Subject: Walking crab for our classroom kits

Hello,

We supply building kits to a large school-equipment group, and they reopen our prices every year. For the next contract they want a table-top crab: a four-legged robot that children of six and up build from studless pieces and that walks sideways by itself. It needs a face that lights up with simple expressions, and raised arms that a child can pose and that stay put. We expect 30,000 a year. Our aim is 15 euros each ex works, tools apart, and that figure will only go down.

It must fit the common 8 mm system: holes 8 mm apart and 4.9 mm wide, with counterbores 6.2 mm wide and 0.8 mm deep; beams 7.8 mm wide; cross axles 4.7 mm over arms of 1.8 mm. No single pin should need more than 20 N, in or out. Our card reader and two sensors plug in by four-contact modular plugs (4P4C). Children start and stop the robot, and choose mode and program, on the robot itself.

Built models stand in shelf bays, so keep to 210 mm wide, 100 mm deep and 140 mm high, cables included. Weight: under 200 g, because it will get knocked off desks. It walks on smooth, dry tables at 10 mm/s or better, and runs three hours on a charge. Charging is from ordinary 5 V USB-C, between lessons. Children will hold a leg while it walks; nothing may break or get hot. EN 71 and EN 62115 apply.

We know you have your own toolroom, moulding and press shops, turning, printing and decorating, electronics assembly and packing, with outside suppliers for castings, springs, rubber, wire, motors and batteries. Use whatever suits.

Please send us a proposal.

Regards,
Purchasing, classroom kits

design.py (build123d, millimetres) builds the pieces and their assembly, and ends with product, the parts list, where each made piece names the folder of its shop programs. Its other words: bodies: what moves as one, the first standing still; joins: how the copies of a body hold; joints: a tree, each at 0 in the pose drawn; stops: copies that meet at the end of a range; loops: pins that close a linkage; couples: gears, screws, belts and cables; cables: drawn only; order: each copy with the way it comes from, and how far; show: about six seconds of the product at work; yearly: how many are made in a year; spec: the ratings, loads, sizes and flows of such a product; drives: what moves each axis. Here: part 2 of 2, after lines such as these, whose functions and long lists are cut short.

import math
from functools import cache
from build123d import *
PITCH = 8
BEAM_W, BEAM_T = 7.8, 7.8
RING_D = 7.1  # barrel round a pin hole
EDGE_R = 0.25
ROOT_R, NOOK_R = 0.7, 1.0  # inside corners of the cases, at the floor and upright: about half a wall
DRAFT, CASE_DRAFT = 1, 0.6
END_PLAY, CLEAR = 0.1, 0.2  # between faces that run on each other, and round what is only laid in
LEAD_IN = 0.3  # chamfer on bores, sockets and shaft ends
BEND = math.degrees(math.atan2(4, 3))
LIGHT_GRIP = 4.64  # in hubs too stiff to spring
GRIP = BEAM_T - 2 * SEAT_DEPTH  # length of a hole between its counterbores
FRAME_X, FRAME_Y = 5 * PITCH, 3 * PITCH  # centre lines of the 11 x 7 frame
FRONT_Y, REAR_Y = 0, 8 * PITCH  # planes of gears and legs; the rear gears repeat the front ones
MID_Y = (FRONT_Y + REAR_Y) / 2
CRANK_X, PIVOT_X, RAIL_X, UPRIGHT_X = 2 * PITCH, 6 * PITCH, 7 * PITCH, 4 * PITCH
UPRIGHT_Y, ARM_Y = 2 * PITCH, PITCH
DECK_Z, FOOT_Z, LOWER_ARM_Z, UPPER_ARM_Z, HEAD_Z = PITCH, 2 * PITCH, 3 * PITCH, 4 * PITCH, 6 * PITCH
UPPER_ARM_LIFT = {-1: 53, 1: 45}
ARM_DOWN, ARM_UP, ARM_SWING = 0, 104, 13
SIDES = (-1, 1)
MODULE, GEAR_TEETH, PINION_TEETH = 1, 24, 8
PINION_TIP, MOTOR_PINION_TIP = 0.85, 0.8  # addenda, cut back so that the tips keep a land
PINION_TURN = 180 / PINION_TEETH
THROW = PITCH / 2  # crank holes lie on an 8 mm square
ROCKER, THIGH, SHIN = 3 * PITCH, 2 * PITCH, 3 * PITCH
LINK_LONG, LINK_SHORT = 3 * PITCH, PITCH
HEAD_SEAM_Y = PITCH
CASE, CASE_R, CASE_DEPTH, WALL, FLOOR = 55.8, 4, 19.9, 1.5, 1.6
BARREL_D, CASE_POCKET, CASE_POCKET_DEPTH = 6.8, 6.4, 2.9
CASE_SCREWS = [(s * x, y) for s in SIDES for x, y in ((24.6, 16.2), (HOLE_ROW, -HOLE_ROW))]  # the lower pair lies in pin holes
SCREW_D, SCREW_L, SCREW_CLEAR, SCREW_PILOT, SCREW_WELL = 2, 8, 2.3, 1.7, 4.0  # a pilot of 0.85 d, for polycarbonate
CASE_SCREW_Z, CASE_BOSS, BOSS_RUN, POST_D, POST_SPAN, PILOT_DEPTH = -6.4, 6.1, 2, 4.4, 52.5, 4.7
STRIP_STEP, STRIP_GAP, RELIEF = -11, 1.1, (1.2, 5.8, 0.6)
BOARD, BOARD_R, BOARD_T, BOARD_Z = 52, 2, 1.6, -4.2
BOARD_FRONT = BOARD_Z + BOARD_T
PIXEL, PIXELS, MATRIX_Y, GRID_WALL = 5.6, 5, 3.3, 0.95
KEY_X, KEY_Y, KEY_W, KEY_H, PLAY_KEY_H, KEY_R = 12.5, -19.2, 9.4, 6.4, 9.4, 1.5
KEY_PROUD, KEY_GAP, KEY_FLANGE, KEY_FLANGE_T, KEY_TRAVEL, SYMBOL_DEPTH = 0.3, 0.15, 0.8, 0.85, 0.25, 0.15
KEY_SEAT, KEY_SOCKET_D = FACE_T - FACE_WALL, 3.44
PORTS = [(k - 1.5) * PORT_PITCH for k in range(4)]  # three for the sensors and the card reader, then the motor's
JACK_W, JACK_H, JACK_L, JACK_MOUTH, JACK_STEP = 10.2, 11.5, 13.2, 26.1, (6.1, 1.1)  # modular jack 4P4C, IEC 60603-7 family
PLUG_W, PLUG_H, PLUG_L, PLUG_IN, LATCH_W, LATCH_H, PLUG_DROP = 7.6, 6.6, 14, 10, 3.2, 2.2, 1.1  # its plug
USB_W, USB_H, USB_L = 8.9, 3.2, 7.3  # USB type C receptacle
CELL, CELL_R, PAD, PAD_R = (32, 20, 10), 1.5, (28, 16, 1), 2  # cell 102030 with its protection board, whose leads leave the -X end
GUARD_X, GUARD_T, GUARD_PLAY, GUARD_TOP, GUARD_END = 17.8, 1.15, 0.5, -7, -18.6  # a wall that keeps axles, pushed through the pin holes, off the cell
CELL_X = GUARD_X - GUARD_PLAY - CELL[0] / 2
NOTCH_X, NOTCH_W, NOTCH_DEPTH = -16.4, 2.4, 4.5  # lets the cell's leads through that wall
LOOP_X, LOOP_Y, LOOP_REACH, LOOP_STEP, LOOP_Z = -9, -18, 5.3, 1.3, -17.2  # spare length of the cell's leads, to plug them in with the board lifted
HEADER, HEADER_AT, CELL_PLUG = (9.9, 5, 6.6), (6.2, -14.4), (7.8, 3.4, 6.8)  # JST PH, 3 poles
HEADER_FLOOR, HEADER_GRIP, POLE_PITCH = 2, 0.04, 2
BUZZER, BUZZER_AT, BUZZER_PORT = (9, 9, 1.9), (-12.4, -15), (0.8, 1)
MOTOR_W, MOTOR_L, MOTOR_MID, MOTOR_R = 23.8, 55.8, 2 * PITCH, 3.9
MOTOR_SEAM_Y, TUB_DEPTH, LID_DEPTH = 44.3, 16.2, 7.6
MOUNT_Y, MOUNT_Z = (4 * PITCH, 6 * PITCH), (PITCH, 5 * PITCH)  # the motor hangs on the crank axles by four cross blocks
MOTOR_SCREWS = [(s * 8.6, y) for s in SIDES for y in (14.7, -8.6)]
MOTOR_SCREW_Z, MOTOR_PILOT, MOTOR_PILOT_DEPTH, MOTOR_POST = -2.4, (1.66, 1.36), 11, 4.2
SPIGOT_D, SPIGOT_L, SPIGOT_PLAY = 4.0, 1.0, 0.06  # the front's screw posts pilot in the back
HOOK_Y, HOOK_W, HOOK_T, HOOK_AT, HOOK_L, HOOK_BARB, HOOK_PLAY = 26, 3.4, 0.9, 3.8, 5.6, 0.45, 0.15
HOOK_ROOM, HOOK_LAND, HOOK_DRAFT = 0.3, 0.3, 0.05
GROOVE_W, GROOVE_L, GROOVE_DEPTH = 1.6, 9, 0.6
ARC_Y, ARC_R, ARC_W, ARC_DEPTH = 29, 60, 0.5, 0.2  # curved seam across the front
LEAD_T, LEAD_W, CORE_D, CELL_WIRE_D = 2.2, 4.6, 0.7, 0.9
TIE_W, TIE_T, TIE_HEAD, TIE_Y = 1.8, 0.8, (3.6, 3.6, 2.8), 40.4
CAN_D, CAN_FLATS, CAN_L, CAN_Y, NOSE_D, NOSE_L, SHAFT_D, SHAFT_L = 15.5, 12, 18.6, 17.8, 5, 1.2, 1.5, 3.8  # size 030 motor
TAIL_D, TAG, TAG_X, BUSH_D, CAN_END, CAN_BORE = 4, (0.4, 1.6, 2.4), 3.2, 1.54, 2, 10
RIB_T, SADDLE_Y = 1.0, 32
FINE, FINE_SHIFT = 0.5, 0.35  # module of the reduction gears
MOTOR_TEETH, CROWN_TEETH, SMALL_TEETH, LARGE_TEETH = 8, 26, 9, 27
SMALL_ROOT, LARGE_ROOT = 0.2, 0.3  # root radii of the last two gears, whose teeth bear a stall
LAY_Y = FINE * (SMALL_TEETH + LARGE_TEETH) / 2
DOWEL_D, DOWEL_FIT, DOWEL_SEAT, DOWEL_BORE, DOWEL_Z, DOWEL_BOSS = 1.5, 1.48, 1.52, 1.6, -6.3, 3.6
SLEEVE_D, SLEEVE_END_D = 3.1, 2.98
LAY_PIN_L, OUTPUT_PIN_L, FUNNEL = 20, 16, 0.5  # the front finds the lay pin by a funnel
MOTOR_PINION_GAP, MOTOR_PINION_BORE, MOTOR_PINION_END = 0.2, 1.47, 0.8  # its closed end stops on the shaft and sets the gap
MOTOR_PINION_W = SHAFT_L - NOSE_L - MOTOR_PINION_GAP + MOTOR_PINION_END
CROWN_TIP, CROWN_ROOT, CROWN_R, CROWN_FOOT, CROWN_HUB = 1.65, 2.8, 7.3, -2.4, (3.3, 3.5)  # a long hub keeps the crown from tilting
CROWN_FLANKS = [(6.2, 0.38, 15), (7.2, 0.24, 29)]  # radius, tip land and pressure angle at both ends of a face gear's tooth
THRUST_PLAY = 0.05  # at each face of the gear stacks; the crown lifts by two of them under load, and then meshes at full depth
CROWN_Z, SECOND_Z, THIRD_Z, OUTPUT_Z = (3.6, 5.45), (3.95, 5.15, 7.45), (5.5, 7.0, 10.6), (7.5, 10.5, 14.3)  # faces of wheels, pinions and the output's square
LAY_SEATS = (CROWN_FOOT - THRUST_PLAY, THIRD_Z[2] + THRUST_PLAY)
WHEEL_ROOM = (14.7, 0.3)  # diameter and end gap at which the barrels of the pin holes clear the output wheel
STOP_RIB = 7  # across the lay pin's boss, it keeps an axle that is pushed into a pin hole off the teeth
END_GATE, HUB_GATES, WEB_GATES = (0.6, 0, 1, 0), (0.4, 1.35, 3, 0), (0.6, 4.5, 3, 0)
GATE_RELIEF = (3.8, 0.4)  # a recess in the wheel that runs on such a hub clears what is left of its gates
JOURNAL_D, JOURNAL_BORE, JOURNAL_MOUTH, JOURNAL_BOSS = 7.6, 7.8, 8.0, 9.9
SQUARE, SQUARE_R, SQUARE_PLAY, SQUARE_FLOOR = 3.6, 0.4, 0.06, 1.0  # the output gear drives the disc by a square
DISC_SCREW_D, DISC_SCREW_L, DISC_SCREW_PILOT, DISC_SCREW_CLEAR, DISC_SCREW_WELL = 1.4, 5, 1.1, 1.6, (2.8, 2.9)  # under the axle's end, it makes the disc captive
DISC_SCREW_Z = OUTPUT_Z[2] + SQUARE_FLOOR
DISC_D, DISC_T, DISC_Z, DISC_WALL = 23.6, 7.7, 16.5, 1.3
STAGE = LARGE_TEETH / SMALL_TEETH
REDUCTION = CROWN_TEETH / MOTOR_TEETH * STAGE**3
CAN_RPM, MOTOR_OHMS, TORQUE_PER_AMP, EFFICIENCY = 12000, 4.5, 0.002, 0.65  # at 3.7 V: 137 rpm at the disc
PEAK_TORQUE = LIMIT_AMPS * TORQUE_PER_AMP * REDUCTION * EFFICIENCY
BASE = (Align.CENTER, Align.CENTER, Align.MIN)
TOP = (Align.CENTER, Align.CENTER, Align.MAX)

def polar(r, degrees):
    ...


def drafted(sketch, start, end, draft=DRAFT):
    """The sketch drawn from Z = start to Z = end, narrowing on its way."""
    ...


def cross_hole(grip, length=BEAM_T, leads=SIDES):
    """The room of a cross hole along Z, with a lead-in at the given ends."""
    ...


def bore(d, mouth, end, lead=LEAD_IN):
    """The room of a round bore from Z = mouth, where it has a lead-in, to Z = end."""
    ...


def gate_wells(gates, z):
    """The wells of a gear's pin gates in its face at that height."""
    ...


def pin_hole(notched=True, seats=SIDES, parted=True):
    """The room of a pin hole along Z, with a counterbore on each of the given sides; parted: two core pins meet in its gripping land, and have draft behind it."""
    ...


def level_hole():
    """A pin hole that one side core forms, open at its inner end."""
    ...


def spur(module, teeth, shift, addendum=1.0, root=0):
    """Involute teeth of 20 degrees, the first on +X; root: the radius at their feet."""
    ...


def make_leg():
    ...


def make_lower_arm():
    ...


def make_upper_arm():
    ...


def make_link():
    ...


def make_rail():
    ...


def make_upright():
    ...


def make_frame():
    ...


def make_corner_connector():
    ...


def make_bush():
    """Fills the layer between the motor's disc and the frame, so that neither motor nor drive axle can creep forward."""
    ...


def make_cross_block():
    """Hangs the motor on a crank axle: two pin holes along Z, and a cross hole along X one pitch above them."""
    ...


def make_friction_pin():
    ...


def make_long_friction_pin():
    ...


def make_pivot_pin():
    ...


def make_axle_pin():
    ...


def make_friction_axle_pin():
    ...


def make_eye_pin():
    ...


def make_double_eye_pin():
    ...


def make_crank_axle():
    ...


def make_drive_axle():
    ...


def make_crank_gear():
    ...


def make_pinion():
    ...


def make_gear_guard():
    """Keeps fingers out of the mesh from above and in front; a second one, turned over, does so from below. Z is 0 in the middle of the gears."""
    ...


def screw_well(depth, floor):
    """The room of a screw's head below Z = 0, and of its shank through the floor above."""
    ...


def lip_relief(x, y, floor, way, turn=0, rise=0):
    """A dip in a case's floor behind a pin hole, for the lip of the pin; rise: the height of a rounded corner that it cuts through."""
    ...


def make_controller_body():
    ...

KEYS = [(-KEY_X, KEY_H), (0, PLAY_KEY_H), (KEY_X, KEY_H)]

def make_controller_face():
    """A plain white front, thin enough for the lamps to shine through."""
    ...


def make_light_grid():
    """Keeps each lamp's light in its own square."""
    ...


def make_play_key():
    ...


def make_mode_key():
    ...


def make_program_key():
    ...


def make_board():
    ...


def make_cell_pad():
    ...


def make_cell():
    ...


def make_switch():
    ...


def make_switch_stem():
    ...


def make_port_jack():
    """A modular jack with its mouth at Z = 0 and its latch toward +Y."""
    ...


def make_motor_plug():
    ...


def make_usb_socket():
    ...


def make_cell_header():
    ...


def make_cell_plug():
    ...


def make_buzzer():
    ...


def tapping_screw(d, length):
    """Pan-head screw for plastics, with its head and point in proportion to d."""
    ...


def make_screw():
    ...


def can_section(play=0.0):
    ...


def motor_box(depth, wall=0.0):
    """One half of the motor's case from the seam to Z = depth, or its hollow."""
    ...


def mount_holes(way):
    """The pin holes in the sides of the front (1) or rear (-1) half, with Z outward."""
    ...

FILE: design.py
@cache
def motor_room(way):
    """The hollow of the front (1) or rear (-1) half."""
    depth = TUB_DEPTH if way > 0 else -LID_DEPTH
    floor, hole_z, inner = depth - way * WALL, MOTOR_SEAM_Y - MOUNT_Y[way < 0], PITCH - GRIP / 2
    grow = 2 * abs(floor) * math.tan(math.radians(CASE_DRAFT))  # what draft takes from a rib between floor and seam
    post = (MOTOR_POST if way > 0 else SCREW_WELL + 2 * RIB_T) + grow
    with BuildSketch() as barrel_feet:
        with Locations(*[(inner, y) for y in MOUNT_Z]):
            Rectangle(PITCH, RING_D, align=(Align.MIN, Align.CENTER))
    with BuildSketch() as rib_feet:
        with Locations((0, CAN_Y - (RIB_T + grow) / 2), *[(0, SADDLE_Y)] * (way > 0)):
            Rectangle(MOTOR_W, RIB_T + grow)
    with BuildSketch() as post_feet:  # run on into the nearest walls
        for x, y in MOTOR_SCREWS:
            with Locations((x + math.copysign(WALL, x), y - WALL * (y < 0))):
                RectangleRounded(post + 2 * WALL, post + 2 * WALL * (y < 0), post / 3)
    with BuildPart() as barrels:
        add(drafted(barrel_feet.sketch, floor, hole_z - way * RING_D / 2, CASE_DRAFT))
        fillet(barrels.edges().filter_by(Axis.X).group_by(Axis.Z)[0 if way > 0 else -1], BARREL_D / 2 - 2 * CLEAR)
        mirror(about=Plane.YZ)
    with BuildPart() as cradle:
        with Locations((0, CAN_Y, 0)):
            Cylinder(NOSE_D / 2, CAN_L, rotation=(90, 0, 0))
        extrude(Plane.XZ.offset(-CAN_Y - END_PLAY) * can_section(END_PLAY / 2), -CAN_L)
        split(bisect_by=Plane.XY, keep=Keep.TOP if way > 0 else Keep.BOTTOM)
    bosses = [(LAY_Y, DOWEL_BOSS, LAY_SEATS[1]), (0, JOURNAL_BOSS, OUTPUT_Z[1] + END_PLAY)] if way > 0 else [(LAY_Y, DOWEL_BOSS, LAY_SEATS[0]), (0, DOWEL_BOSS, 0)]
    with BuildPart() as room:
        add(motor_box(depth, WALL))
        add([drafted(rib_feet.sketch, floor, 0, CASE_DRAFT), drafted(post_feet.sketch, floor, 0, CASE_DRAFT)], mode=Mode.SUBTRACT)
        if way > 0:  # the can lies on the floor of the rear half
            fillet(room.edges().filter_by_position(Axis.Z, END_PLAY, depth), ROOT_R)
        add([cradle.part, *[lip_relief(s * (inner - RELIEF[0] / 2), MOUNT_Z[0], floor, way) for s in SIDES]])
        add(barrels.part, mode=Mode.SUBTRACT)
        if way > 0:
            with BuildSketch(Plane.XY.offset(OUTPUT_Z[1] + WHEEL_ROOM[1])):
                Circle(WHEEL_ROOM[0] / 2)
            extrude(amount=OUTPUT_Z[0] - OUTPUT_Z[1])
            with BuildSketch(Plane.XY.offset(floor)):
                with Locations((0, LAY_Y)):
                    Rectangle(STOP_RIB, RIB_T)
            extrude(amount=LAY_SEATS[1] + LEAD_IN - floor, taper=CASE_DRAFT, mode=Mode.SUBTRACT)
        for y, d, z in bosses:
            with Locations(Plane((0, y, floor), z_dir=(0, 0, -way))):
                Cone(d / 2 + abs(floor - z) * math.tan(math.radians(DRAFT)), d / 2, abs(floor - z), align=BASE, mode=Mode.SUBTRACT)
    return room.part


def hook_windows():
    with BuildPart() as room:
        with Locations(*[(s * MOTOR_W / 2, HOOK_Y, HOOK_AT - END_PLAY) for s in SIDES]):
            Box(2 * (WALL + HOOK_ROOM), HOOK_W + 2 * HOOK_ROOM, HOOK_L - HOOK_AT + HOOK_ROOM, align=BASE)
    return room.part


def lead_notch():
    """The lead leaves here, between the halves."""
    with BuildPart() as room:
        with Locations((0, MOTOR_MID + MOTOR_L / 2 - WALL / 2, 0)):
            Box(LEAD_W, WALL + CLEAR, LEAD_T, align=BASE)
    return room.part


def make_motor_front():
    with BuildPart() as part:
        add(motor_box(TUB_DEPTH))
        add(motor_room(1), mode=Mode.SUBTRACT)
        with Locations(*mount_holes(1)):
            add(level_hole(), mode=Mode.SUBTRACT)
        add(hook_windows(), mode=Mode.SUBTRACT)
        with Locations((0, 0, OUTPUT_Z[1])):
            Cone(JOURNAL_BORE / 2, JOURNAL_MOUTH / 2, TUB_DEPTH - OUTPUT_Z[1], align=BASE, mode=Mode.SUBTRACT)
        with Locations((0, 0, TUB_DEPTH)):
            Cone(JOURNAL_MOUTH / 2 - LEAD_IN, JOURNAL_MOUTH / 2 + LEAD_IN, 2 * LEAD_IN, align=TOP, mode=Mode.SUBTRACT)
        with Locations((0, LAY_Y)):
            add(bore(DOWEL_SEAT, LAY_SEATS[1], DOWEL_Z + LAY_PIN_L + END_PLAY, FUNNEL), mode=Mode.SUBTRACT)
        with Locations(*[(x, y, -SPIGOT_L) for x, y in MOTOR_SCREWS]):
            Cylinder(SPIGOT_D / 2, SPIGOT_L, align=BASE)
        chamfer(part.edges().group_by(Axis.Z)[0], LEAD_IN)
        with Locations(*[(x, y, -SPIGOT_L) for x, y in MOTOR_SCREWS]):
            Cone(*[d / 2 for d in MOTOR_PILOT], MOTOR_PILOT_DEPTH + SPIGOT_L, align=BASE, mode=Mode.SUBTRACT)
            Cone(SCREW_CLEAR / 2, SCREW_CLEAR / 2 - FUNNEL, FUNNEL, align=BASE, mode=Mode.SUBTRACT)
        add(lead_notch(), mode=Mode.SUBTRACT)
        with Locations((0, MOTOR_MID + MOTOR_L / 2, TUB_DEPTH)):
            Box(GROOVE_W, 2 * GROOVE_L, GROOVE_DEPTH, align=TOP, mode=Mode.SUBTRACT)
        with BuildSketch(Plane.XY.offset(TUB_DEPTH)):
            with Locations((0, ARC_Y + ARC_R)):
                Circle(ARC_R + ARC_W / 2)
                Circle(ARC_R - ARC_W / 2, mode=Mode.SUBTRACT)
        extrude(amount=-ARC_DEPTH, mode=Mode.SUBTRACT)
    return part.part


def spigot_sockets():
    with BuildPart() as room:
        with Locations(*MOTOR_SCREWS):
            Cylinder((SPIGOT_D + SPIGOT_PLAY) / 2, SPIGOT_L, align=TOP)
    return room.part


def make_motor_back():
    wall = MOTOR_W / 2 - WALL
    with BuildPart() as hooks:
        with BuildSketch(Plane.XZ.offset(-HOOK_Y)):
            inner, outer = wall - HOOK_PLAY - HOOK_T, wall - HOOK_PLAY
            Polygon((inner - 3 * HOOK_DRAFT, WALL - LID_DEPTH), (wall + HOOK_ROOM, WALL - LID_DEPTH), (wall + HOOK_ROOM, 0), (outer + HOOK_DRAFT, 0), (outer, HOOK_AT),
                    (wall + HOOK_BARB, HOOK_AT), (wall + HOOK_BARB, HOOK_AT + HOOK_LAND), (outer - END_PLAY, HOOK_L), (inner + HOOK_DRAFT, HOOK_L), align=None)
        extrude(amount=HOOK_W / 2, both=True)
        with BuildSketch(Plane.XY.offset(WALL - LID_DEPTH)):
            with Locations((wall, HOOK_Y)):
                Rectangle(PITCH, HOOK_W)
        extrude(amount=LID_DEPTH + HOOK_L, taper=CASE_DRAFT, mode=Mode.INTERSECT)
        mirror(about=Plane.YZ)
    with BuildPart() as part:
        add(motor_box(-LID_DEPTH))
        add(motor_room(-1), mode=Mode.SUBTRACT)
        add(hooks.part)
        with Locations(*mount_holes(-1)):
            add(level_hole(), mode=Mode.SUBTRACT)
        add([bore(DOWEL_FIT, 0, DOWEL_Z), Pos(0, LAY_Y) * bore(DOWEL_FIT, LAY_SEATS[0], DOWEL_Z), spigot_sockets()], mode=Mode.SUBTRACT)
        with Locations(*[(x, y, MOTOR_SCREW_Z) for x, y in MOTOR_SCREWS]):
            add(screw_well(LID_DEPTH, -MOTOR_SCREW_Z), mode=Mode.SUBTRACT)
    return part.part


def make_motor_can():
    """Front face at Z = 0, shaft toward +Z."""
    with BuildPart() as part:
        extrude(can_section(), -CAN_L)
        Cylinder(NOSE_D / 2, NOSE_L, align=BASE)
        with Locations((0, 0, -CAN_L)):
            Cylinder(TAIL_D / 2, NOSE_L, align=TOP)
            with GridLocations(2 * TAG_X, 0, 2, 1):
                Box(*TAG, align=TOP)
        with Locations((0, 0, NOSE_L)):
            Cylinder(BUSH_D / 2, CAN_L + NOSE_L, align=TOP, mode=Mode.SUBTRACT)
        with Locations((0, 0, -CAN_END)):
            Cylinder(CAN_BORE / 2, CAN_L - 2 * CAN_END, align=TOP, mode=Mode.SUBTRACT)
    return part.part


def make_motor_rotor():
    with BuildPart() as part:
        with Locations((0, 0, SHAFT_L)):
            Cylinder(SHAFT_D / 2, SHAFT_L + CAN_L - END_PLAY, align=TOP)
        chamfer(part.edges().sort_by(Axis.Z)[-1], LEAD_IN)
        with Locations((0, 0, -CAN_END - END_PLAY)):
            Cylinder(CAN_BORE / 2 - CLEAR, CAN_L - 2 * (CAN_END + END_PLAY), align=TOP)
    return part.part


def make_cable_tie():
    """Drawn tight on the lead, it bears on the case's wall and takes a pull off the motor's tags."""
    with BuildPart() as part:
        with BuildSketch(Plane.XZ):
            SlotOverall(2 * (LEAD_T + TIE_T), LEAD_T + 2 * TIE_T)
            SlotOverall(2 * LEAD_T, LEAD_T, mode=Mode.SUBTRACT)
        extrude(amount=TIE_W / 2, both=True)
        with Locations((0, 0, (LEAD_T + TIE_T) / 2)):
            Box(*TIE_HEAD, align=BASE)
    return part.part


def make_motor_pinion():
    with BuildPart() as part:
        extrude(spur(FINE, MOTOR_TEETH, FINE_SHIFT, MOTOR_PINION_TIP), MOTOR_PINION_W)
        add([bore(MOTOR_PINION_BORE, 0, MOTOR_PINION_W - MOTOR_PINION_END), gate_wells(END_GATE, MOTOR_PINION_W)], mode=Mode.SUBTRACT)
    return part.part


def small_teeth(z0, z1, root=0):
    return extrude(Pos(0, 0, z0) * spur(FINE, SMALL_TEETH, FINE_SHIFT, PINION_TIP, root), z1 - z0, dir=(0, 0, 1), mode=Mode.PRIVATE)


def large_teeth(z0, z1, root=0):
    return extrude(Pos(0, 0, z0) * spur(FINE, LARGE_TEETH, -FINE_SHIFT, root=root), z1 - z0, dir=(0, 0, 1), mode=Mode.PRIVATE)


def make_crown_gear():
    with BuildPart() as tooth:
        for radius, land, pressure in CROWN_FLANKS:
            foot = land + 2 * (CROWN_ROOT - CROWN_TIP) * math.tan(math.radians(pressure))
            with BuildSketch(Plane.YZ.offset(radius)):
                Polygon((-land / 2, CROWN_TIP), (land / 2, CROWN_TIP), (foot / 2, CROWN_ROOT), (-foot / 2, CROWN_ROOT), align=None)
        loft(ruled=True)
    with BuildPart() as part:
        with Locations((0, 0, CROWN_ROOT)):
            Cylinder(CROWN_R, CROWN_Z[0] - CROWN_ROOT, align=BASE)
            Cone(*[d / 2 for d in CROWN_HUB], CROWN_ROOT - CROWN_FOOT, align=TOP)
        with PolarLocations(0, CROWN_TEETH):
            add(tooth.part)
        add(small_teeth(*CROWN_Z))
        add([bore(DOWEL_BORE, CROWN_FOOT, CROWN_Z[1]), gate_wells(HUB_GATES, CROWN_Z[1])], mode=Mode.SUBTRACT)
    return part.part


def make_second_gear():
    with BuildPart() as part:
        add([large_teeth(*SECOND_Z[:2]), small_teeth(*SECOND_Z[1:])])
        with Locations((0, 0, SECOND_Z[0])):
            Cone(SLEEVE_END_D / 2, SLEEVE_D / 2, SECOND_Z[0] - THRUST_PLAY, align=TOP)
        add([bore(DOWEL_BORE, THRUST_PLAY, SECOND_Z[2]), gate_wells(HUB_GATES, SECOND_Z[2])], mode=Mode.SUBTRACT)
    return part.part


def relieved_bore(face, end):
    """A wheel's bore from Z = face to Z = end, behind the recess for the gates of the gear under it."""
    d, depth = GATE_RELIEF
    with BuildPart() as room:
        with Locations((0, 0, face)):
            Cylinder(d / 2, depth, align=BASE)
        add(bore(DOWEL_BORE, face + depth, end))
    return room.part


def third_bore():
    return relieved_bore(THIRD_Z[0], THIRD_Z[2])


def make_third_gear():
    with BuildPart() as part:
        add([large_teeth(*THIRD_Z[:2], LARGE_ROOT), small_teeth(*THIRD_Z[1:], SMALL_ROOT)])
        add([third_bore(), gate_wells(WEB_GATES, THIRD_Z[0])], mode=Mode.SUBTRACT)
    return part.part


def square(play=0.0):
    """The output gear's square, or with play its socket in the disc."""
    with BuildSketch() as sketch:
        RectangleRounded(SQUARE + play, SQUARE + play, SQUARE_R + play / 2)
    return drafted(sketch.sketch, *OUTPUT_Z[1:], CASE_DRAFT)


def output_bore():
    """The output gear runs on the end of the output pin."""
    return relieved_bore(OUTPUT_Z[0], DOWEL_Z + OUTPUT_PIN_L + LEAD_IN)


def make_output_gear():
    with BuildPart() as part:
        add([large_teeth(*OUTPUT_Z[:2], LARGE_ROOT), square()])
        chamfer(part.edges().group_by(Axis.Z)[-1], LEAD_IN)
        add([output_bore(), bore(DISC_SCREW_PILOT, OUTPUT_Z[2], OUTPUT_Z[0]), gate_wells(WEB_GATES, OUTPUT_Z[0])], mode=Mode.SUBTRACT)
    return part.part


def disc_pockets():
    """The disc is cored from behind."""
    with BuildSketch() as pockets:
        Circle(DISC_D / 2 - DISC_WALL)
        Circle(JOURNAL_BORE / 2, mode=Mode.SUBTRACT)
        Rectangle(DISC_D, 2 * WALL, mode=Mode.SUBTRACT)
        Rectangle(2 * WALL, DISC_D, mode=Mode.SUBTRACT)
        with PolarLocations(PITCH, 4):
            Circle(BEAM_W / 2, mode=Mode.SUBTRACT)
    return drafted(pockets.sketch, 0, DISC_T - WALL)


def disc_holes():
    return [Pos(*polar(PITCH, turn), DISC_T - BEAM_T / 2) * pin_hole(False) for turn in range(0, 360, 90)]


def disc_screw_well():
    """The screw's head passes down the middle of the cross hole."""
    with BuildPart() as room:
        with Locations((0, 0, END_PLAY)):
            Cone(DISC_SCREW_WELL[0] / 2, DISC_SCREW_WELL[1] / 2, DISC_Z + END_PLAY - DISC_SCREW_Z, align=TOP)
            Cylinder(DISC_SCREW_WELL[1] / 2, DISC_T - END_PLAY, align=BASE)
    return room.part


def make_output_disc():
    """Its journal runs in the case; screwed to the output gear, it cannot be pulled out."""
    journal = DISC_Z - OUTPUT_Z[1] - END_PLAY
    with BuildSketch() as mouth:
        RectangleRounded(SQUARE + 2 * LEAD_IN, SQUARE + 2 * LEAD_IN, SQUARE_R + END_PLAY)
    with BuildPart() as part:
        with BuildSketch():
            Circle(DISC_D / 2)
        extrude(amount=DISC_T, taper=CASE_DRAFT)
        fillet(part.edges().group_by(Axis.Z)[-1], EDGE_R)
        add([disc_pockets(), *disc_holes()], mode=Mode.SUBTRACT)
        Cylinder(JOURNAL_D / 2, journal, align=TOP)
        chamfer(part.edges().group_by(Axis.Z)[0], LEAD_IN)
        add([Pos(0, 0, -DISC_Z) * square(SQUARE_PLAY), drafted(mouth.sketch, -journal, LEAD_IN + END_PLAY - journal, 45)], mode=Mode.SUBTRACT)
        with Locations((0, 0, (DISC_T + END_PLAY) / 2)):
            add(cross_hole(LIGHT_GRIP, DISC_T - END_PLAY, (1,)), mode=Mode.SUBTRACT)
        add(disc_screw_well(), mode=Mode.SUBTRACT)
        Cylinder(DISC_SCREW_CLEAR / 2, journal, align=TOP, mode=Mode.SUBTRACT)
    return part.part


def make_disc_screw():
    return tapping_screw(DISC_SCREW_D, DISC_SCREW_L)


def dowel(length):
    with BuildPart() as part:
        Cylinder(DOWEL_D / 2, length, align=BASE)
        chamfer(part.edges().filter_by(GeomType.CIRCLE), LEAD_IN)
    return part.part


def make_lay_pin():
    return dowel(LAY_PIN_L)


def make_output_pin():
    return dowel(OUTPUT_PIN_L)


# ================================================================ pose
STATIONS = [(side, end) for end in SIDES for side in SIDES]  # end -1 is the front
STATION_NAMES = ["front left", "front right", "rear left", "rear right"]


def heading(a, b):
    return math.degrees(math.atan2(b[1] - a[1], b[0] - a[0]))


def linkage(side, end):
    """Crank pin, leg top, and the angles of link and leg; front and rear cranks stand half a turn apart."""
    crank, pivot = (side * CRANK_X - side * end * THROW, side * end * THROW), (side * PIVOT_X, 0)
    span, coupler = math.dist(crank, pivot), math.hypot(LINK_LONG, LINK_SHORT)
    up = heading(pivot, crank) - side * math.degrees(math.acos((ROCKER**2 + span**2 - coupler**2) / (2 * ROCKER * span)))
    top = (pivot[0] + polar(ROCKER, up)[0], polar(ROCKER, up)[1])
    return crank, top, heading(crank, top) + side * heading((0, 0), (LINK_LONG, LINK_SHORT)), up + 180


POSE = {station: linkage(*station) for station in STATIONS}
AXLE_Z = BEAM_W / 2 - min(polar(THIGH, leg)[1] + polar(SHIN, leg - side * BEND)[1] for (side, _), (*_, leg) in POSE.items())
X, Y, Z = Vector(1, 0, 0), Vector(0, 1, 0), Vector(0, 0, 1)


def point(x, y, z):
    return [x, y, z + AXLE_Z]


def facing(x, y, z, turn=0, flip=False):
    """A piece with its holes fore and aft."""
    return Pos(*point(x, y, z)) * Rot(90, 0, 0) * Rot(0, 0, turn) * Rot(180 * flip, 0, 0)


def along(x, y, z, x_dir, z_dir):
    return Plane(point(x, y, z), x_dir=x_dir, z_dir=z_dir).location


def slant(degrees):
    return X * polar(1, degrees)[0] + Z * polar(1, degrees)[1]


def layer(end, out=0.0):
    """The plane of the front or rear legs, or so many pitches further out."""
    return (FRONT_Y if end < 0 else REAR_Y) + end * out * PITCH


HEAD = facing(0, HEAD_SEAM_Y, HEAD_Z)
MOTOR = facing(0, MOTOR_SEAM_Y, 0)
CAN = MOTOR * Pos(0, CAN_Y, 0) * Rot(90, 0, 0)
LAY = Pos(0, LAY_Y, 0)
OUTPUT_TURN, THIRD_TURN, SECOND_TURN, CROWN_TURN = (Rot(0, 0, 90 + PINION_TURN * (-STAGE) ** k) for k in range(4))  # the whole train stands as the pinion does
ROTOR_TURN = Rot(0, 0, 180 / MOTOR_TEETH - PINION_TURN * REDUCTION)
JACKS = [HEAD * Pos(x, JACK_MOUTH, BOARD_Z - JACK_H / 2) * Rot(-90, 0, 0) for x in PORTS]
MOTOR_PORT = JACKS[-1]
PAD_Z = FLOOR - CASE_DEPTH

if __name__ == "__main__":
    leg, lower_arm, upper_arm, link, rail, upright = make_leg(), make_lower_arm(), make_upper_arm(), make_link(), make_rail(), make_upright()
    corner, cross_block, single_eye, double_eye = make_corner_connector(), make_cross_block(), make_eye_pin(), make_double_eye_pin()
    pin, long_pin, pivot_pin, tan_pin, blue_pin = make_friction_pin(), make_long_friction_pin(), make_pivot_pin(), make_axle_pin(), make_friction_axle_pin()
    crank_axle, crank_gear, screw, switch, stem, port = make_crank_axle(), make_crank_gear(), make_screw(), make_switch(), make_switch_stem(), make_port_jack()
    gear_guard = make_gear_guard()
    assembly = Compound(children=[
        Pos(*point(0, MID_Y, 0)) * make_frame(),  # Frame-1
        *[along(s * RAIL_X, layer(1, -1), 0, -Y, X) * rail for s in SIDES],  # Beam 7
        *[along(s * FRAME_X, layer(1, -1), DECK_Z, -Y, Z) * rail for s in SIDES],  # Beam 7
        *[along(s * PIVOT_X, layer(e, -1), 0, X * s, Y * -s) * single_eye for s, e in STATIONS],  # Eye pin
        *[along(s * PIVOT_X, layer(e, -2), 0, X * s, Y * -s) * double_eye for s, e in STATIONS],  # Double eye pin
        *[along(s * PIVOT_X, layer(e, -0.5), 0, Y * -e, Z) * pivot_pin for s, e in STATIONS],  # Pivot pin
        *[along(s * FRAME_X, layer(e, -1), DECK_Z / 2, Z, X) * pin for s, e in STATIONS],  # Friction pin
        *[along(s * (UPRIGHT_X - PITCH / 2), UPRIGHT_Y, HEAD_Z, X, Y) * pin for s in SIDES],  # Friction pin
        *[along(s * (UPRIGHT_X + PITCH / 2), UPRIGHT_Y + k * PITCH, FOOT_Z, X, Y) * pin for k in (0, 2) for s in SIDES],  # Friction pin
        *[along(s * FRAME_X, ARM_Y + PITCH / 2, LOWER_ARM_Z, Y, X) * pin for s in SIDES],  # Friction pin
        *[along(s * (UPRIGHT_X + PITCH / 2), UPRIGHT_Y, UPPER_ARM_Z, X * -s, Y) * long_pin for s in SIDES],  # Long friction pin
        *[along(s * UPRIGHT_X, UPRIGHT_Y, HEAD_Z, -Z, X) * upright for s in SIDES],  # Upright

        *[along(s * FRAME_X, UPRIGHT_Y, FOOT_Z, Y, X) * corner for s in SIDES],  # Corner connector
        *[facing(s * (FRAME_X - PITCH), ARM_Y, LOWER_ARM_Z, 90 - 90 * s, s < 0) * lower_arm for s in SIDES],  # Lower arm
        *[facing(s * FRAME_X, ARM_Y, UPPER_ARM_Z, 90 - s * (90 - UPPER_ARM_LIFT[s])) * upper_arm for s in SIDES],  # Upper arm
        *[facing(top[0], layer(e), top[1], turn, s > 0) * leg for (s, e), (_, top, _, turn) in POSE.items()],  # Leg
        *[facing(crank[0], layer(e, 1), crank[1], turn, s > 0) * link for (s, e), (crank, _, turn, _) in POSE.items()],  # Link
        *[along(crank[0], layer(e, 0.5), crank[1], Y * -e, slant(turn)) * tan_pin for (s, e), (crank, _, turn, _) in POSE.items()],  # Axle pin
        *[along(top[0], layer(e, 0.5), top[1], Y * e, slant(turn + 90)) * tan_pin for (s, e), (_, top, _, turn) in POSE.items()],  # Axle pin
        *[along(s * CRANK_X, MID_Y, 0, Y, Z) * crank_axle for s in SIDES],  # Crank axle
        *[facing(s * CRANK_X, layer(e), 0) * crank_gear for s, e in STATIONS],  # Crank gear
        along(0, FRONT_Y - BEAM_T / 2, 0, Y, slant(PINION_TURN)) * make_drive_axle(),  # Drive axle-1
        along(0, FRONT_Y + 2 * PITCH, 0, Y, slant(PINION_TURN)) * make_bush(),  # Bush-1
        facing(0, FRONT_Y, 0, PINION_TURN) * make_pinion(),  # Pinion-1
        *[facing(0, FRONT_Y, 0, turn) * gear_guard for turn in (0, 180)],  # Gear guard
        *[facing(s * CRANK_X, y, 0) * cross_block for y in MOUNT_Y for s in SIDES],  # Cross block
        *[along(s * (CRANK_X - PITCH / 2), y, MOUNT_Z[0], X * -s, Y) * blue_pin for y in MOUNT_Y for s in SIDES],  # Friction axle pin
        MOTOR * make_motor_front(),  # Motor front-1
        MOTOR * make_motor_back(),  # Motor back-1
        CAN * make_motor_can(),  # Motor can-1
        CAN * make_motor_rotor(),  # Motor rotor-1
        CAN * Pos(0, 0, NOSE_L + MOTOR_PINION_GAP) * ROTOR_TURN * make_motor_pinion(),  # Motor pinion-1
        MOTOR * Pos(0, TIE_Y, LEAD_T / 2) * make_cable_tie(),  # Cable tie-1
        MOTOR * LAY * Pos(0, 0, DOWEL_Z) * make_lay_pin(),  # Lay pin-1
        MOTOR * Pos(0, 0, DOWEL_Z) * make_output_pin(),  # Output pin-1
        MOTOR * LAY * CROWN_TURN * make_crown_gear(),  # Crown gear-1
        MOTOR * SECOND_TURN * make_second_gear(),  # Second gear-1
        MOTOR * LAY * THIRD_TURN * make_third_gear(),  # Third gear-1
        MOTOR * OUTPUT_TURN * make_output_gear(),  # Output gear-1
        MOTOR * Pos(0, 0, DISC_Z) * Rot(0, 0, PINION_TURN) * make_output_disc(),  # Output disc-1
        MOTOR * Pos(0, 0, DISC_SCREW_Z) * make_disc_screw(),  # Disc screw-1
        *[MOTOR * Pos(x, y, MOTOR_SCREW_Z) * Rot(180, 0, 0) * screw for x, y in MOTOR_SCREWS],  # Screw
        HEAD * make_controller_body(),  # Controller body-1
        HEAD * make_controller_face(),  # Controller face-1
        *[HEAD * Pos(x, y, CASE_SCREW_Z) * Rot(180, 0, 0) * screw for x, y in CASE_SCREWS],  # Screw
        HEAD * Pos(0, 0, BOARD_Z) * make_board(),  # Board-1
        HEAD * Pos(0, MATRIX_Y, BOARD_FRONT) * make_light_grid(),  # Light grid-1
        HEAD * Pos(-KEY_X, KEY_Y, KEY_SEAT) * make_mode_key(),  # Mode key-1
        HEAD * Pos(0, KEY_Y, KEY_SEAT) * make_play_key(),  # Play key-1
        HEAD * Pos(KEY_X, KEY_Y, KEY_SEAT) * make_program_key(),  # Program key-1
        *[HEAD * Pos(x, KEY_Y, BOARD_FRONT) * switch for x, _ in KEYS],  # Switch
        *[HEAD * Pos(x, KEY_Y, BOARD_FRONT) * stem for x, _ in KEYS],  # Switch stem
        *[jack * port for jack in JACKS],  # Port jack
        MOTOR_PORT * make_motor_plug(),  # Motor plug-1
        HEAD * Pos(0, -JACK_MOUTH, BOARD_Z - USB_H / 2) * Rot(90, 0, 0) * make_usb_socket(),  # USB socket-1
        HEAD * Pos(*BUZZER_AT, BOARD_Z) * Rot(180, 0, 0) * make_buzzer(),  # Buzzer-1
        HEAD * Pos(*HEADER_AT, BOARD_Z) * Rot(180, 0, 0) * make_cell_header(),  # Cell header-1
        HEAD * Pos(*HEADER_AT, BOARD_Z - HEADER_FLOOR) * Rot(180, 0, 0) * make_cell_plug(),  # Cell plug-1
        HEAD * Pos(CELL_X, 0, PAD_Z) * make_cell_pad(),  # Cell pad-1
        HEAD * Pos(CELL_X, 0, PAD_Z + PAD[2]) * make_cell(),  # Cell-1
    ])

# ================================================================ product
TURQUOISE, WHITE, GREY, DARK, BLACK, TAN, BLUE = (f"#{c} plastic" for c in ("48cdec", "e2e2e0", "a2a2a4", "474848", "161616", "c9ac6c", "1f2fb4"))
POM = "acetal (POM)"
MOULDED = {
    "Frame": ("ABS", TURQUOISE), "Leg": ("ABS", TURQUOISE), "Link": ("ABS", TURQUOISE), "Lower arm": ("ABS", TURQUOISE), "Upper arm": ("ABS", TURQUOISE),
    "Beam 7": ("ABS", WHITE), "Upright": ("ABS", WHITE), "Corner connector": (POM, GREY), "Cross block": ("ABS", GREY),
    "Eye pin": (POM, BLACK), "Double eye pin": (POM, BLACK), "Friction pin": (POM, BLACK), "Long friction pin": (POM, BLUE),
    "Pivot pin": (POM, TAN), "Axle pin": (POM, TAN), "Friction axle pin": (POM, BLUE), "Crank axle": (POM, GREY), "Drive axle": (POM, BLACK), "Bush": (POM, GREY),
    "Crank gear": ("PA6", DARK), "Pinion": (POM, DARK), "Gear guard": (POM, GREY),
    "Motor front": ("ABS", WHITE), "Motor back": ("ABS", WHITE), "Output disc": (POM, TURQUOISE),
    "Motor pinion": ("PA6", WHITE), "Crown gear": (POM, WHITE), "Second gear": ("PA6", WHITE), "Third gear": (POM, WHITE), "Output gear": ("PA6", WHITE),
    "Controller body": ("ABS", TURQUOISE), "Controller face": ("PC", WHITE), "Light grid": ("ABS", BLACK),
    "Mode key": ("ABS", TURQUOISE), "Play key": ("ABS", TURQUOISE), "Program key": ("ABS", TURQUOISE),
}
CAN_MOTOR = f"brushed DC motor FF-030 with knurled shaft and a 0.2 A PTC in its end cap, 3.7 V, {CAN_RPM} rpm, 1 mN m at 0.5 A"
TACT = "tactile switch 6 x 6 x 5 SMD, 1.6 N, with its own return spring"
KEY_NAMES = ["Mode key", "Play key", "Program key"]
HANDS = list(zip((1, 2), SIDES, ("left", "right")))
LEGS = [(n, *station, name) for n, (station, name) in enumerate(zip(STATIONS, STATION_NAMES), 1)]
FORE, AFT, UP, DOWN = [0, -1, 0], [0, 1, 0], [0, 0, 1], [0, 0, -1]


def hinge(name, at, on="frame", axis=AFT, **more):
    return {"name": name, "type": "hinge", "on": on, "moves": name, "at": at, "axis": axis, **more}


def put(copies, way=None, travel=20):
    return {"put": [copies] if isinstance(copies, str) else copies, **({"from": way, "travel": travel} if way else {})}


def spot(place, *at):
    return list((place * Pos(*at)).position)


def copies(piece, *numbers):
    return [f"{piece}-{n}" for n in numbers]


MOTOR_STEPS = [
    put("Motor back-1"),
    put(["Lay pin-1", "Output pin-1"], FORE, 30),
    {"group": "can motor", "steps": [put(["Motor can-1", "Motor rotor-1"]), put("Motor pinion-1", DOWN)]},
    put("@can motor", FORE, 30),
    put("Cable tie-1", FORE, 30),
    *[put(f"{gear} gear-1", FORE, 30) for gear in ("Crown", "Second", "Third", "Output")],
    put("Motor front-1", FORE, 30),
    put(copies("Screw", 1, 2, 3, 4), AFT),
    put("Output disc-1", FORE),
    put("Disc screw-1", FORE),
    *[put(copies("Friction axle pin", n, n + 2), [s, 0, 0]) for n, s, _ in HANDS],
    *[put(copies("Cross block", n, n + 2), [s, 0, 0]) for n, s, _ in HANDS],
]
BOARD_STEPS = [
    put("Board-1"),
    *[put([f"Switch-{n}", f"Switch stem-{n}"], FORE) for n in (1, 2, 3)],
    put([*copies("Port jack", 1, 2, 3, 4), "USB socket-1", "Buzzer-1", "Cell header-1"], AFT),
    put([f"{name}-1" for name in KEY_NAMES], FORE),
    put("Light grid-1", FORE),
    put("Cell plug-1", AFT),
]
HEAD_STEPS = [
    put("Controller body-1"),
    put("Cell pad-1", FORE, 30),
    put("Cell-1", FORE, 30),
    {"group": "board", "steps": BOARD_STEPS},
    put("@board", FORE, 30),
    put("Controller face-1", FORE),
    put(copies("Screw", 5, 6, 7, 8), AFT, 30),
    *[step for n, s, _ in HANDS for step in (
        put(f"Friction pin-{4 + n}", [s, 0, 0]),
        put(f"Upright-{n}", [s, 0, 0]),
        put([f"Long friction pin-{n}", *copies("Friction pin", 6 + n, 8 + n)], [s, 0, 0], 30),
        put(f"Corner connector-{n}", [s, 0, 0]))],
]

# Rails: VBAT 3.0 to 4.2 V from the protected cell, behind a resettable fuse of 1.1 A, feeds the motor's bridge and a 3.3 V regulator (250 mA).
# VBUS 5 V, 0.25 A from the USB socket feeds the charger; its data pair, behind a TVS array, loads firmware. Like any kit's controller it is charged loose, between lessons:
# with the motor's plug out, the head lifts off the deck with about 25 N a side.
# The 3.3 V rail feeds processor, lamps, keys and buzzer, and through a resettable fuse of 0.1 A the three module ports.
# Programs come from coding cards, through the kit's card reader in a module port; this model is built without it.
# Ports: contacts 1 and 4 are supply and ground, and stay open in the motor's port; 2 and 3 are a module's signals, behind 1k each, or the motor's two cores.
# So any plug is harmless in any port.
# The one motor hangs on a bridge of four MOSFETs (4 A), through the fourth port and a flat twin lead. Stalled on a full cell it would draw 0.84 A:
# the processor reads the shunt, pulses the bridge down to 0.5 A and ends a stall after a second; failing that, the motor's own PTC trips.
# There is no brake, encoder, power switch or stop button: the play key stops the program and the bridge, and the processor then sleeps.
LEAD_TOP, LEAD_Y, LEAD_LOOP, PLUG_END = MOTOR_MID + MOTOR_L / 2, MOTOR_SEAM_Y - LEAD_T / 2, 8, PLUG_L - PLUG_IN
BIGHT_Y, BIGHT_Z = LEAD_Y + 2 * LEAD_LOOP, LEAD_TOP + 1 + 2 * LEAD_LOOP  # spare length of the lead, to draw its plug; too little to reach gears or links
LEAD_WAY = [  # place and heading of the twin lead, which bows over the controller's top and drops behind it in a bight
    (spot(MOTOR_PORT, 0, -PLUG_DROP, PLUG_END - 2), UP),
    (spot(MOTOR_PORT, 0, -PLUG_DROP, PLUG_END), UP),
    (spot(MOTOR_PORT, 0, LEAD_LOOP - PLUG_DROP, PLUG_END + LEAD_LOOP), AFT),
    (spot(MOTOR_PORT, 0, 2 * LEAD_LOOP - PLUG_DROP, PLUG_END), DOWN),
    (point(PORTS[-1], LEAD_Y, BIGHT_Z + LEAD_LOOP), AFT),
    (point(3 * PORTS[-1] / 4, BIGHT_Y, BIGHT_Z + LEAD_LOOP), [-1, 2, 0]),
    (point(3 * PORTS[-1] / 8, BIGHT_Y + LEAD_LOOP, BIGHT_Z), [-1, 0, -2]),
    (point(PORTS[-1] / 16, BIGHT_Y, BIGHT_Z - LEAD_LOOP), [-1, -4, 0]),
    (point(0, LEAD_Y + LEAD_LOOP, BIGHT_Z - LEAD_LOOP), FORE),
    (point(0, LEAD_Y, LEAD_TOP + 1), DOWN),
    (point(0, LEAD_Y, TIE_Y - TIE_W / 2), DOWN),
]
WIRE_Z = GUARD_TOP - NOTCH_DEPTH / 2
CABLES = [
    *[{"d": LEAD_T, "finish": "white plastic", "through": [["frame", list(Vector(at) + X * s * LEAD_T / 2), way] for at, way in LEAD_WAY]} for s in SIDES],
    *[{"d": CORE_D, "finish": colour, "through": [
        ["frame", point(s * LEAD_T / 2, LEAD_Y, TIE_Y + TIE_W / 2), DOWN],
        ["frame", spot(CAN, s * TAG_X, 0, -CAN_L - TAG[2] / 2), [s, 0, -1]]]} for s, colour in zip(SIDES, ("red plastic", "black plastic"))],
    *[{"d": CELL_WIRE_D, "finish": colour, "through": [
        ["frame", spot(HEAD, CELL_X - CELL[0] / 2, -CELL[1] / 8, WIRE_Z + k * LOOP_STEP), [-1, 0, -1]],
        ["frame", spot(HEAD, NOTCH_X, -CELL[1] / 2 + 2, WIRE_Z + k * LOOP_STEP), DOWN],
        ["frame", spot(HEAD, NOTCH_X, -CELL[1] / 2 - 2, WIRE_Z + k * LOOP_STEP), DOWN],
        ["frame", spot(HEAD, LOOP_X, LOOP_Y - k * LOOP_STEP, (WIRE_Z + LOOP_Z) / 2), [2, 1, -1]],
        ["frame", spot(HEAD, 0, LOOP_Y - LOOP_REACH - k * LOOP_STEP, LOOP_Z), [1, 0, 0]],
        ["frame", spot(HEAD, HEADER_AT[0] + k * POLE_PITCH, LOOP_Y, LOOP_Z), UP],
        ["frame", spot(HEAD, HEADER_AT[0] + k * POLE_PITCH, HEADER_AT[1], BOARD_Z - HEADER_FLOOR - CELL_PLUG[2]), FORE]]}
      for k, colour in zip((-1, 0, 1), ("red plastic", "black plastic", "white plastic"))],
]

product = {
    "name": "Crab walker of a classroom building kit",
    "yearly": 30000,
    "pieces": {
        **{name: {"folder": name.lower().replace(" ", "_"), "material": material, "finish": finish} for name, (material, finish) in MOULDED.items()},
        "Board": {"folder": "board", "material": "FR4", "finish": "green"},
        "Cell pad": {"folder": "cell_pad", "material": "foam", "finish": "black foam"},
        "Screw": {"bought": f"TAPPING {SCREW_D}x{SCREW_L}"},
        "Disc screw": {"bought": f"TAPPING {DISC_SCREW_D}x{DISC_SCREW_L}"},
        "Lay pin": {"bought": f"ISO2338 {DOWEL_D}x{LAY_PIN_L}"},
        "Output pin": {"bought": f"ISO2338 {DOWEL_D}x{OUTPUT_PIN_L}"},
        "Motor can": {"bought": CAN_MOTOR, "material": "steel", "finish": "zinc steel", "grams": 8},
        "Motor rotor": {"bought": CAN_MOTOR, "material": "steel", "finish": "copper", "grams": 3},
        "Cable tie": {"bought": "cable tie 1.8 x 70, cut off at its head", "material": "PA6", "finish": WHITE, "grams": 0.1},
        "Switch": {"bought": TACT, "finish": BLACK, "grams": 0.25},
        "Switch stem": {"bought": TACT, "finish": BLACK, "grams": 0.05},
        "Port jack": {"bought": "modular jack 4P4C, side entry, SMD, tails at 1.27 mm", "finish": TURQUOISE, "grams": 1.6},
        "Motor plug": {"bought": "modular plug 4P4C, crimped on the motor's lead", "finish": "clear", "grams": 1},
        "USB socket": {"bought": "USB-C receptacle, 16 pins, USB 2.0 data and 5 V charging", "material": "steel", "finish": "nickel", "grams": 0.6},
        "Buzzer": {"bought": "piezo sounder 9 x 9 SMD, 3 V", "finish": BLACK, "grams": 0.3},
        "Cell header": {"bought": "JST PH header, 3 poles, top entry, SMD", "finish": WHITE, "grams": 0.4},
        "Cell plug": {"bought": "JST PH plug, 3 poles", "finish": WHITE, "grams": 0.2},
        "Cell": {"bought": "lithium polymer cell 102030, 3.7 V 600 mAh, 32 long with protection circuit and 10k NTC thermistor", "finish": "aluminium", "grams": 12.5},
    },
    "bodies": {
        "frame": ["Frame-1"],
        "drive": ["Output gear-1", "Output disc-1", "Disc screw-1", "Drive axle-1", "Bush-1", "Pinion-1"],
        "third gear": ["Third gear-1"], "second gear": ["Second gear-1"], "crown gear": ["Crown gear-1"], "rotor": ["Motor rotor-1", "Motor pinion-1"],
        **{f"{hand} crank": [f"Crank axle-{n}", *copies("Crank gear", n, n + 2)] for n, _, hand in HANDS},
        **{f"{name} link": [f"Link-{n}", f"Axle pin-{n}"] for n, _, _, name in LEGS},
        **{f"{name} leg": [f"Leg-{n}", f"Axle pin-{n + 4}"] for n, _, _, name in LEGS},
        **{f"{hand} {arm.lower()}": [f"{arm}-{n}"] for n, _, hand in HANDS for arm in ("Lower arm", "Upper arm")},
        **{name.lower(): [f"{name}-1", f"Switch stem-{n}"] for n, name in enumerate(KEY_NAMES, 1)},
    },
    "joins": [
        # "press" on a cross axle, a pin's middle layer or the cell's plug is a sprung grip that a hand makes and undoes
        # "snap" between two bodies is a pin that clicks in and then turns in its hole
        *[join for n, s, _, _ in LEGS for hand in [1 + (s > 0)] for join in (
            [f"Double eye pin-{n}", "Frame-1", "snap"], [f"Double eye pin-{n}", f"Beam 7-{hand}", "snap"], [f"Eye pin-{n}", f"Beam 7-{hand}", "snap"],
            [f"Pivot pin-{n}", f"Double eye pin-{n}", "snap"], [f"Pivot pin-{n}", f"Eye pin-{n}", "press"],
            [f"Pivot pin-{n}", f"Leg-{n}", "snap"], [f"Axle pin-{n}", f"Crank gear-{n}", "snap"], [f"Axle pin-{n + 4}", f"Link-{n}", "snap"],
            [f"Friction pin-{n}", "Frame-1", "snap"], [f"Friction pin-{n}", f"Beam 7-{hand + 2}", "snap"],
            [f"Friction axle pin-{n}", "Motor front-1" if n < 3 else "Motor back-1", "snap"], [f"Friction axle pin-{n}", f"Cross block-{n}", "press"],
            [f"Crank gear-{n}", f"Crank axle-{hand}", "press"], [f"Axle pin-{n}", f"Link-{n}", "press"], [f"Axle pin-{n + 4}", f"Leg-{n}", "press"])],
        *[join for n, _, _ in HANDS for join in (
            [f"Friction pin-{4 + n}", "Controller body-1", "snap"], [f"Friction pin-{4 + n}", f"Upright-{n}", "snap"],
            [f"Long friction pin-{n}", "Controller body-1", "snap"], [f"Long friction pin-{n}", f"Upright-{n}", "press"], [f"Long friction pin-{n}", f"Corner connector-{n}", "snap"],
            *[[f"Friction pin-{k + n}", f"{piece}-{n}", "snap"] for k in (6, 8) for piece in ("Upright", "Corner connector")],
            [f"Friction pin-{10 + n}", f"Corner connector-{n}", "snap"], [f"Corner connector-{n}", f"Beam 7-{n + 2}", "snap"],
            [f"Friction pin-{10 + n}", f"Lower arm-{n}", "snap"], [f"Corner connector-{n}", f"Upper arm-{n}", "snap"])],
        *[[guard, "Frame-1", "snap"] for guard in copies("Gear guard", 1, 2)],
        ["Pinion-1", "Drive axle-1", "press"], ["Bush-1", "Drive axle-1", "press"], ["Drive axle-1", "Output disc-1", "press"],
        ["Motor pinion-1", "Motor rotor-1", "press"], ["Lay pin-1", "Motor back-1", "press"], ["Output pin-1", "Motor back-1", "press"],  # both pins are also shut in at each end
        ["Motor front-1", "Motor back-1", "snap"],
        *[[f"{name}-1", f"Switch stem-{n}", "press"] for n, name in enumerate(KEY_NAMES, 1)],  # a cap that works loose stays captive behind the face
        *[[part, "Board-1", "solder"] for part in (*copies("Switch", 1, 2, 3), *copies("Port jack", 1, 2, 3, 4), "USB socket-1", "Buzzer-1", "Cell header-1")],
        ["Cell plug-1", "Cell header-1", "press"], ["Motor plug-1", "Port jack-4", "snap"],
        ["Cell pad-1", "Controller body-1", "glue"], ["Cell-1", "Cell pad-1", "glue"],  # the pad is self-adhesive on both faces
    ],
    "joints": [
        hinge("drive", point(0, FRONT_Y, 0)),
        hinge("third gear", spot(MOTOR * LAY, 0, 0, THIRD_Z[1])), hinge("second gear", spot(MOTOR, 0, 0, SECOND_Z[1])), hinge("crown gear", spot(MOTOR * LAY, 0, 0, CROWN_Z[0])),
        hinge("rotor", spot(CAN, 0, 0, 0), axis=UP),
        *[hinge(f"{hand} crank", point(s * CRANK_X, MID_Y, 0)) for _, s, hand in HANDS],
        *[hinge(f"{name} link", point(POSE[s, e][0][0], layer(e), POSE[s, e][0][1]), on=name.split()[1] + " crank") for _, s, e, name in LEGS],
        *[hinge(f"{name} leg", point(s * PIVOT_X, layer(e), 0)) for _, s, e, name in LEGS],
        # the arms are set by hand, on the sprung prongs of their pins; each range ends on a neighbouring piece
        *[hinge(f"{hand} lower arm", point(s * FRAME_X, ARM_Y, LOWER_ARM_Z), axis=[0, -s, 0], range=[-ARM_SWING, ARM_SWING],
                holds_by=[f"Friction pin-{10 + n}", f"Lower arm-{n}"]) for n, s, hand in HANDS],
        *[hinge(f"{hand} upper arm", point(s * FRAME_X, ARM_Y, UPPER_ARM_Z), axis=[0, -s, 0], range=[ARM_DOWN - UPPER_ARM_LIFT[s], ARM_UP - UPPER_ARM_LIFT[s]],
                holds_by=[f"Corner connector-{n}", f"Upper arm-{n}"]) for n, s, hand in HANDS],
        *[{"name": name.lower(), "type": "slide", "on": "frame", "moves": name.lower(), "at": spot(HEAD, x, KEY_Y, KEY_SEAT), "axis": AFT, "range": [0, KEY_TRAVEL]}
          for name, (x, _) in zip(KEY_NAMES, KEYS)],
    ],
    "stops": [{"joint": name.lower(), "at": KEY_TRAVEL, "between": [f"Switch stem-{n}", f"Switch-{n}"]} for n, name in enumerate(KEY_NAMES, 1)],  # the way back ends inside the switch
    "loops": [{"between": [f"{name} link", f"{name} leg"], "at": point(POSE[s, e][1][0], layer(e, 1), POSE[s, e][1][1]), "axis": AFT} for _, s, e, name in LEGS],
    "couples": [
        *[{"follows": f"{hand} crank", "drive": "drive", "ratio": -PINION_TEETH / GEAR_TEETH, "between": [f"Crank gear-{n}", "Pinion-1"]} for n, _, hand in HANDS],
        {"follows": "third gear", "drive": "drive", "ratio": -STAGE, "between": ["Third gear-1", "Output gear-1"]},
        {"follows": "second gear", "drive": "third gear", "ratio": -STAGE, "between": ["Second gear-1", "Third gear-1"]},
        {"follows": "crown gear", "drive": "second gear", "ratio": -STAGE, "between": ["Crown gear-1", "Second gear-1"]},
        {"follows": "rotor", "drive": "crown gear", "ratio": CROWN_TEETH / MOTOR_TEETH, "between": ["Motor pinion-1", "Crown gear-1"]},
    ],
    "drives": [{"joint": "drive", "by": ["Motor can-1", "Motor rotor-1"], "rated": round(PEAK_TORQUE / 3, 3), "peak": round(PEAK_TORQUE, 3),
                "speed": round(6 * CAN_RPM / REDUCTION), "brake": False}],
    "cables": CABLES,
    "order": [
        put("Frame-1"),
        {"group": "motor", "steps": MOTOR_STEPS},
        put("@motor", UP, 30),
        put(copies("Crank axle", 1, 2), FORE, 80),
        put("Bush-1", UP), put("Drive axle-1", FORE, 40),
        put(copies("Crank gear", 1, 2), FORE), put(copies("Crank gear", 3, 4), AFT), put("Pinion-1", FORE),
        put("Gear guard-1", UP), put("Gear guard-2", DOWN),
        *[step for n, s, hand in HANDS for step in (
            put(copies("Double eye pin", n, n + 2), [s, 0, 0]),
            {"group": f"{hand} rail", "steps": [put(f"Beam 7-{n}"), put(copies("Eye pin", n, n + 2), [-s, 0, 0])]},
            put(f"@{hand} rail", [s, 0, 0]))],
        put(copies("Pivot pin", 1, 2), FORE, 30), put(copies("Pivot pin", 3, 4), AFT, 30),
        put(copies("Friction pin", 1, 2, 3, 4), UP), put(copies("Beam 7", 3, 4), UP),
        {"group": "head", "steps": HEAD_STEPS},
        put("@head", UP, 40),
        put("Motor plug-1", UP),
        put(copies("Friction pin", 11, 12), FORE), put(copies("Lower arm", 1, 2), FORE), put(copies("Upper arm", 1, 2), FORE),
        *[step for n, _, e, _ in LEGS for step in (put(f"{piece}-{k}", [0, e, 0]) for piece, k in (("Leg", n), ("Axle pin", n), ("Axle pin", n + 4), ("Link", n)))],
    ],
    "show": [
        {"move": {"left upper arm": -25, "right upper arm": -20, "left lower arm": 10, "right lower arm": 10}, "seconds": 0.6},
        {"move": {"left upper arm": 0, "right upper arm": 0, "left lower arm": 0, "right lower arm": 0}, "seconds": 0.5},
        {"move": {"play key": KEY_TRAVEL}, "light": True, "seconds": 0.3},
        {"move": {"play key": 0}, "light": True, "seconds": 0.2},
        {"move": {"drive": 2160}, "light": True, "seconds": 2.7, "steady": True},
        {"move": {"drive": 0}, "light": True, "seconds": 2.7, "steady": True},
    ],
    "spec": {"grams": 177, "volts": 3.7, "watts": 0.5, "run_hours": 3},
}
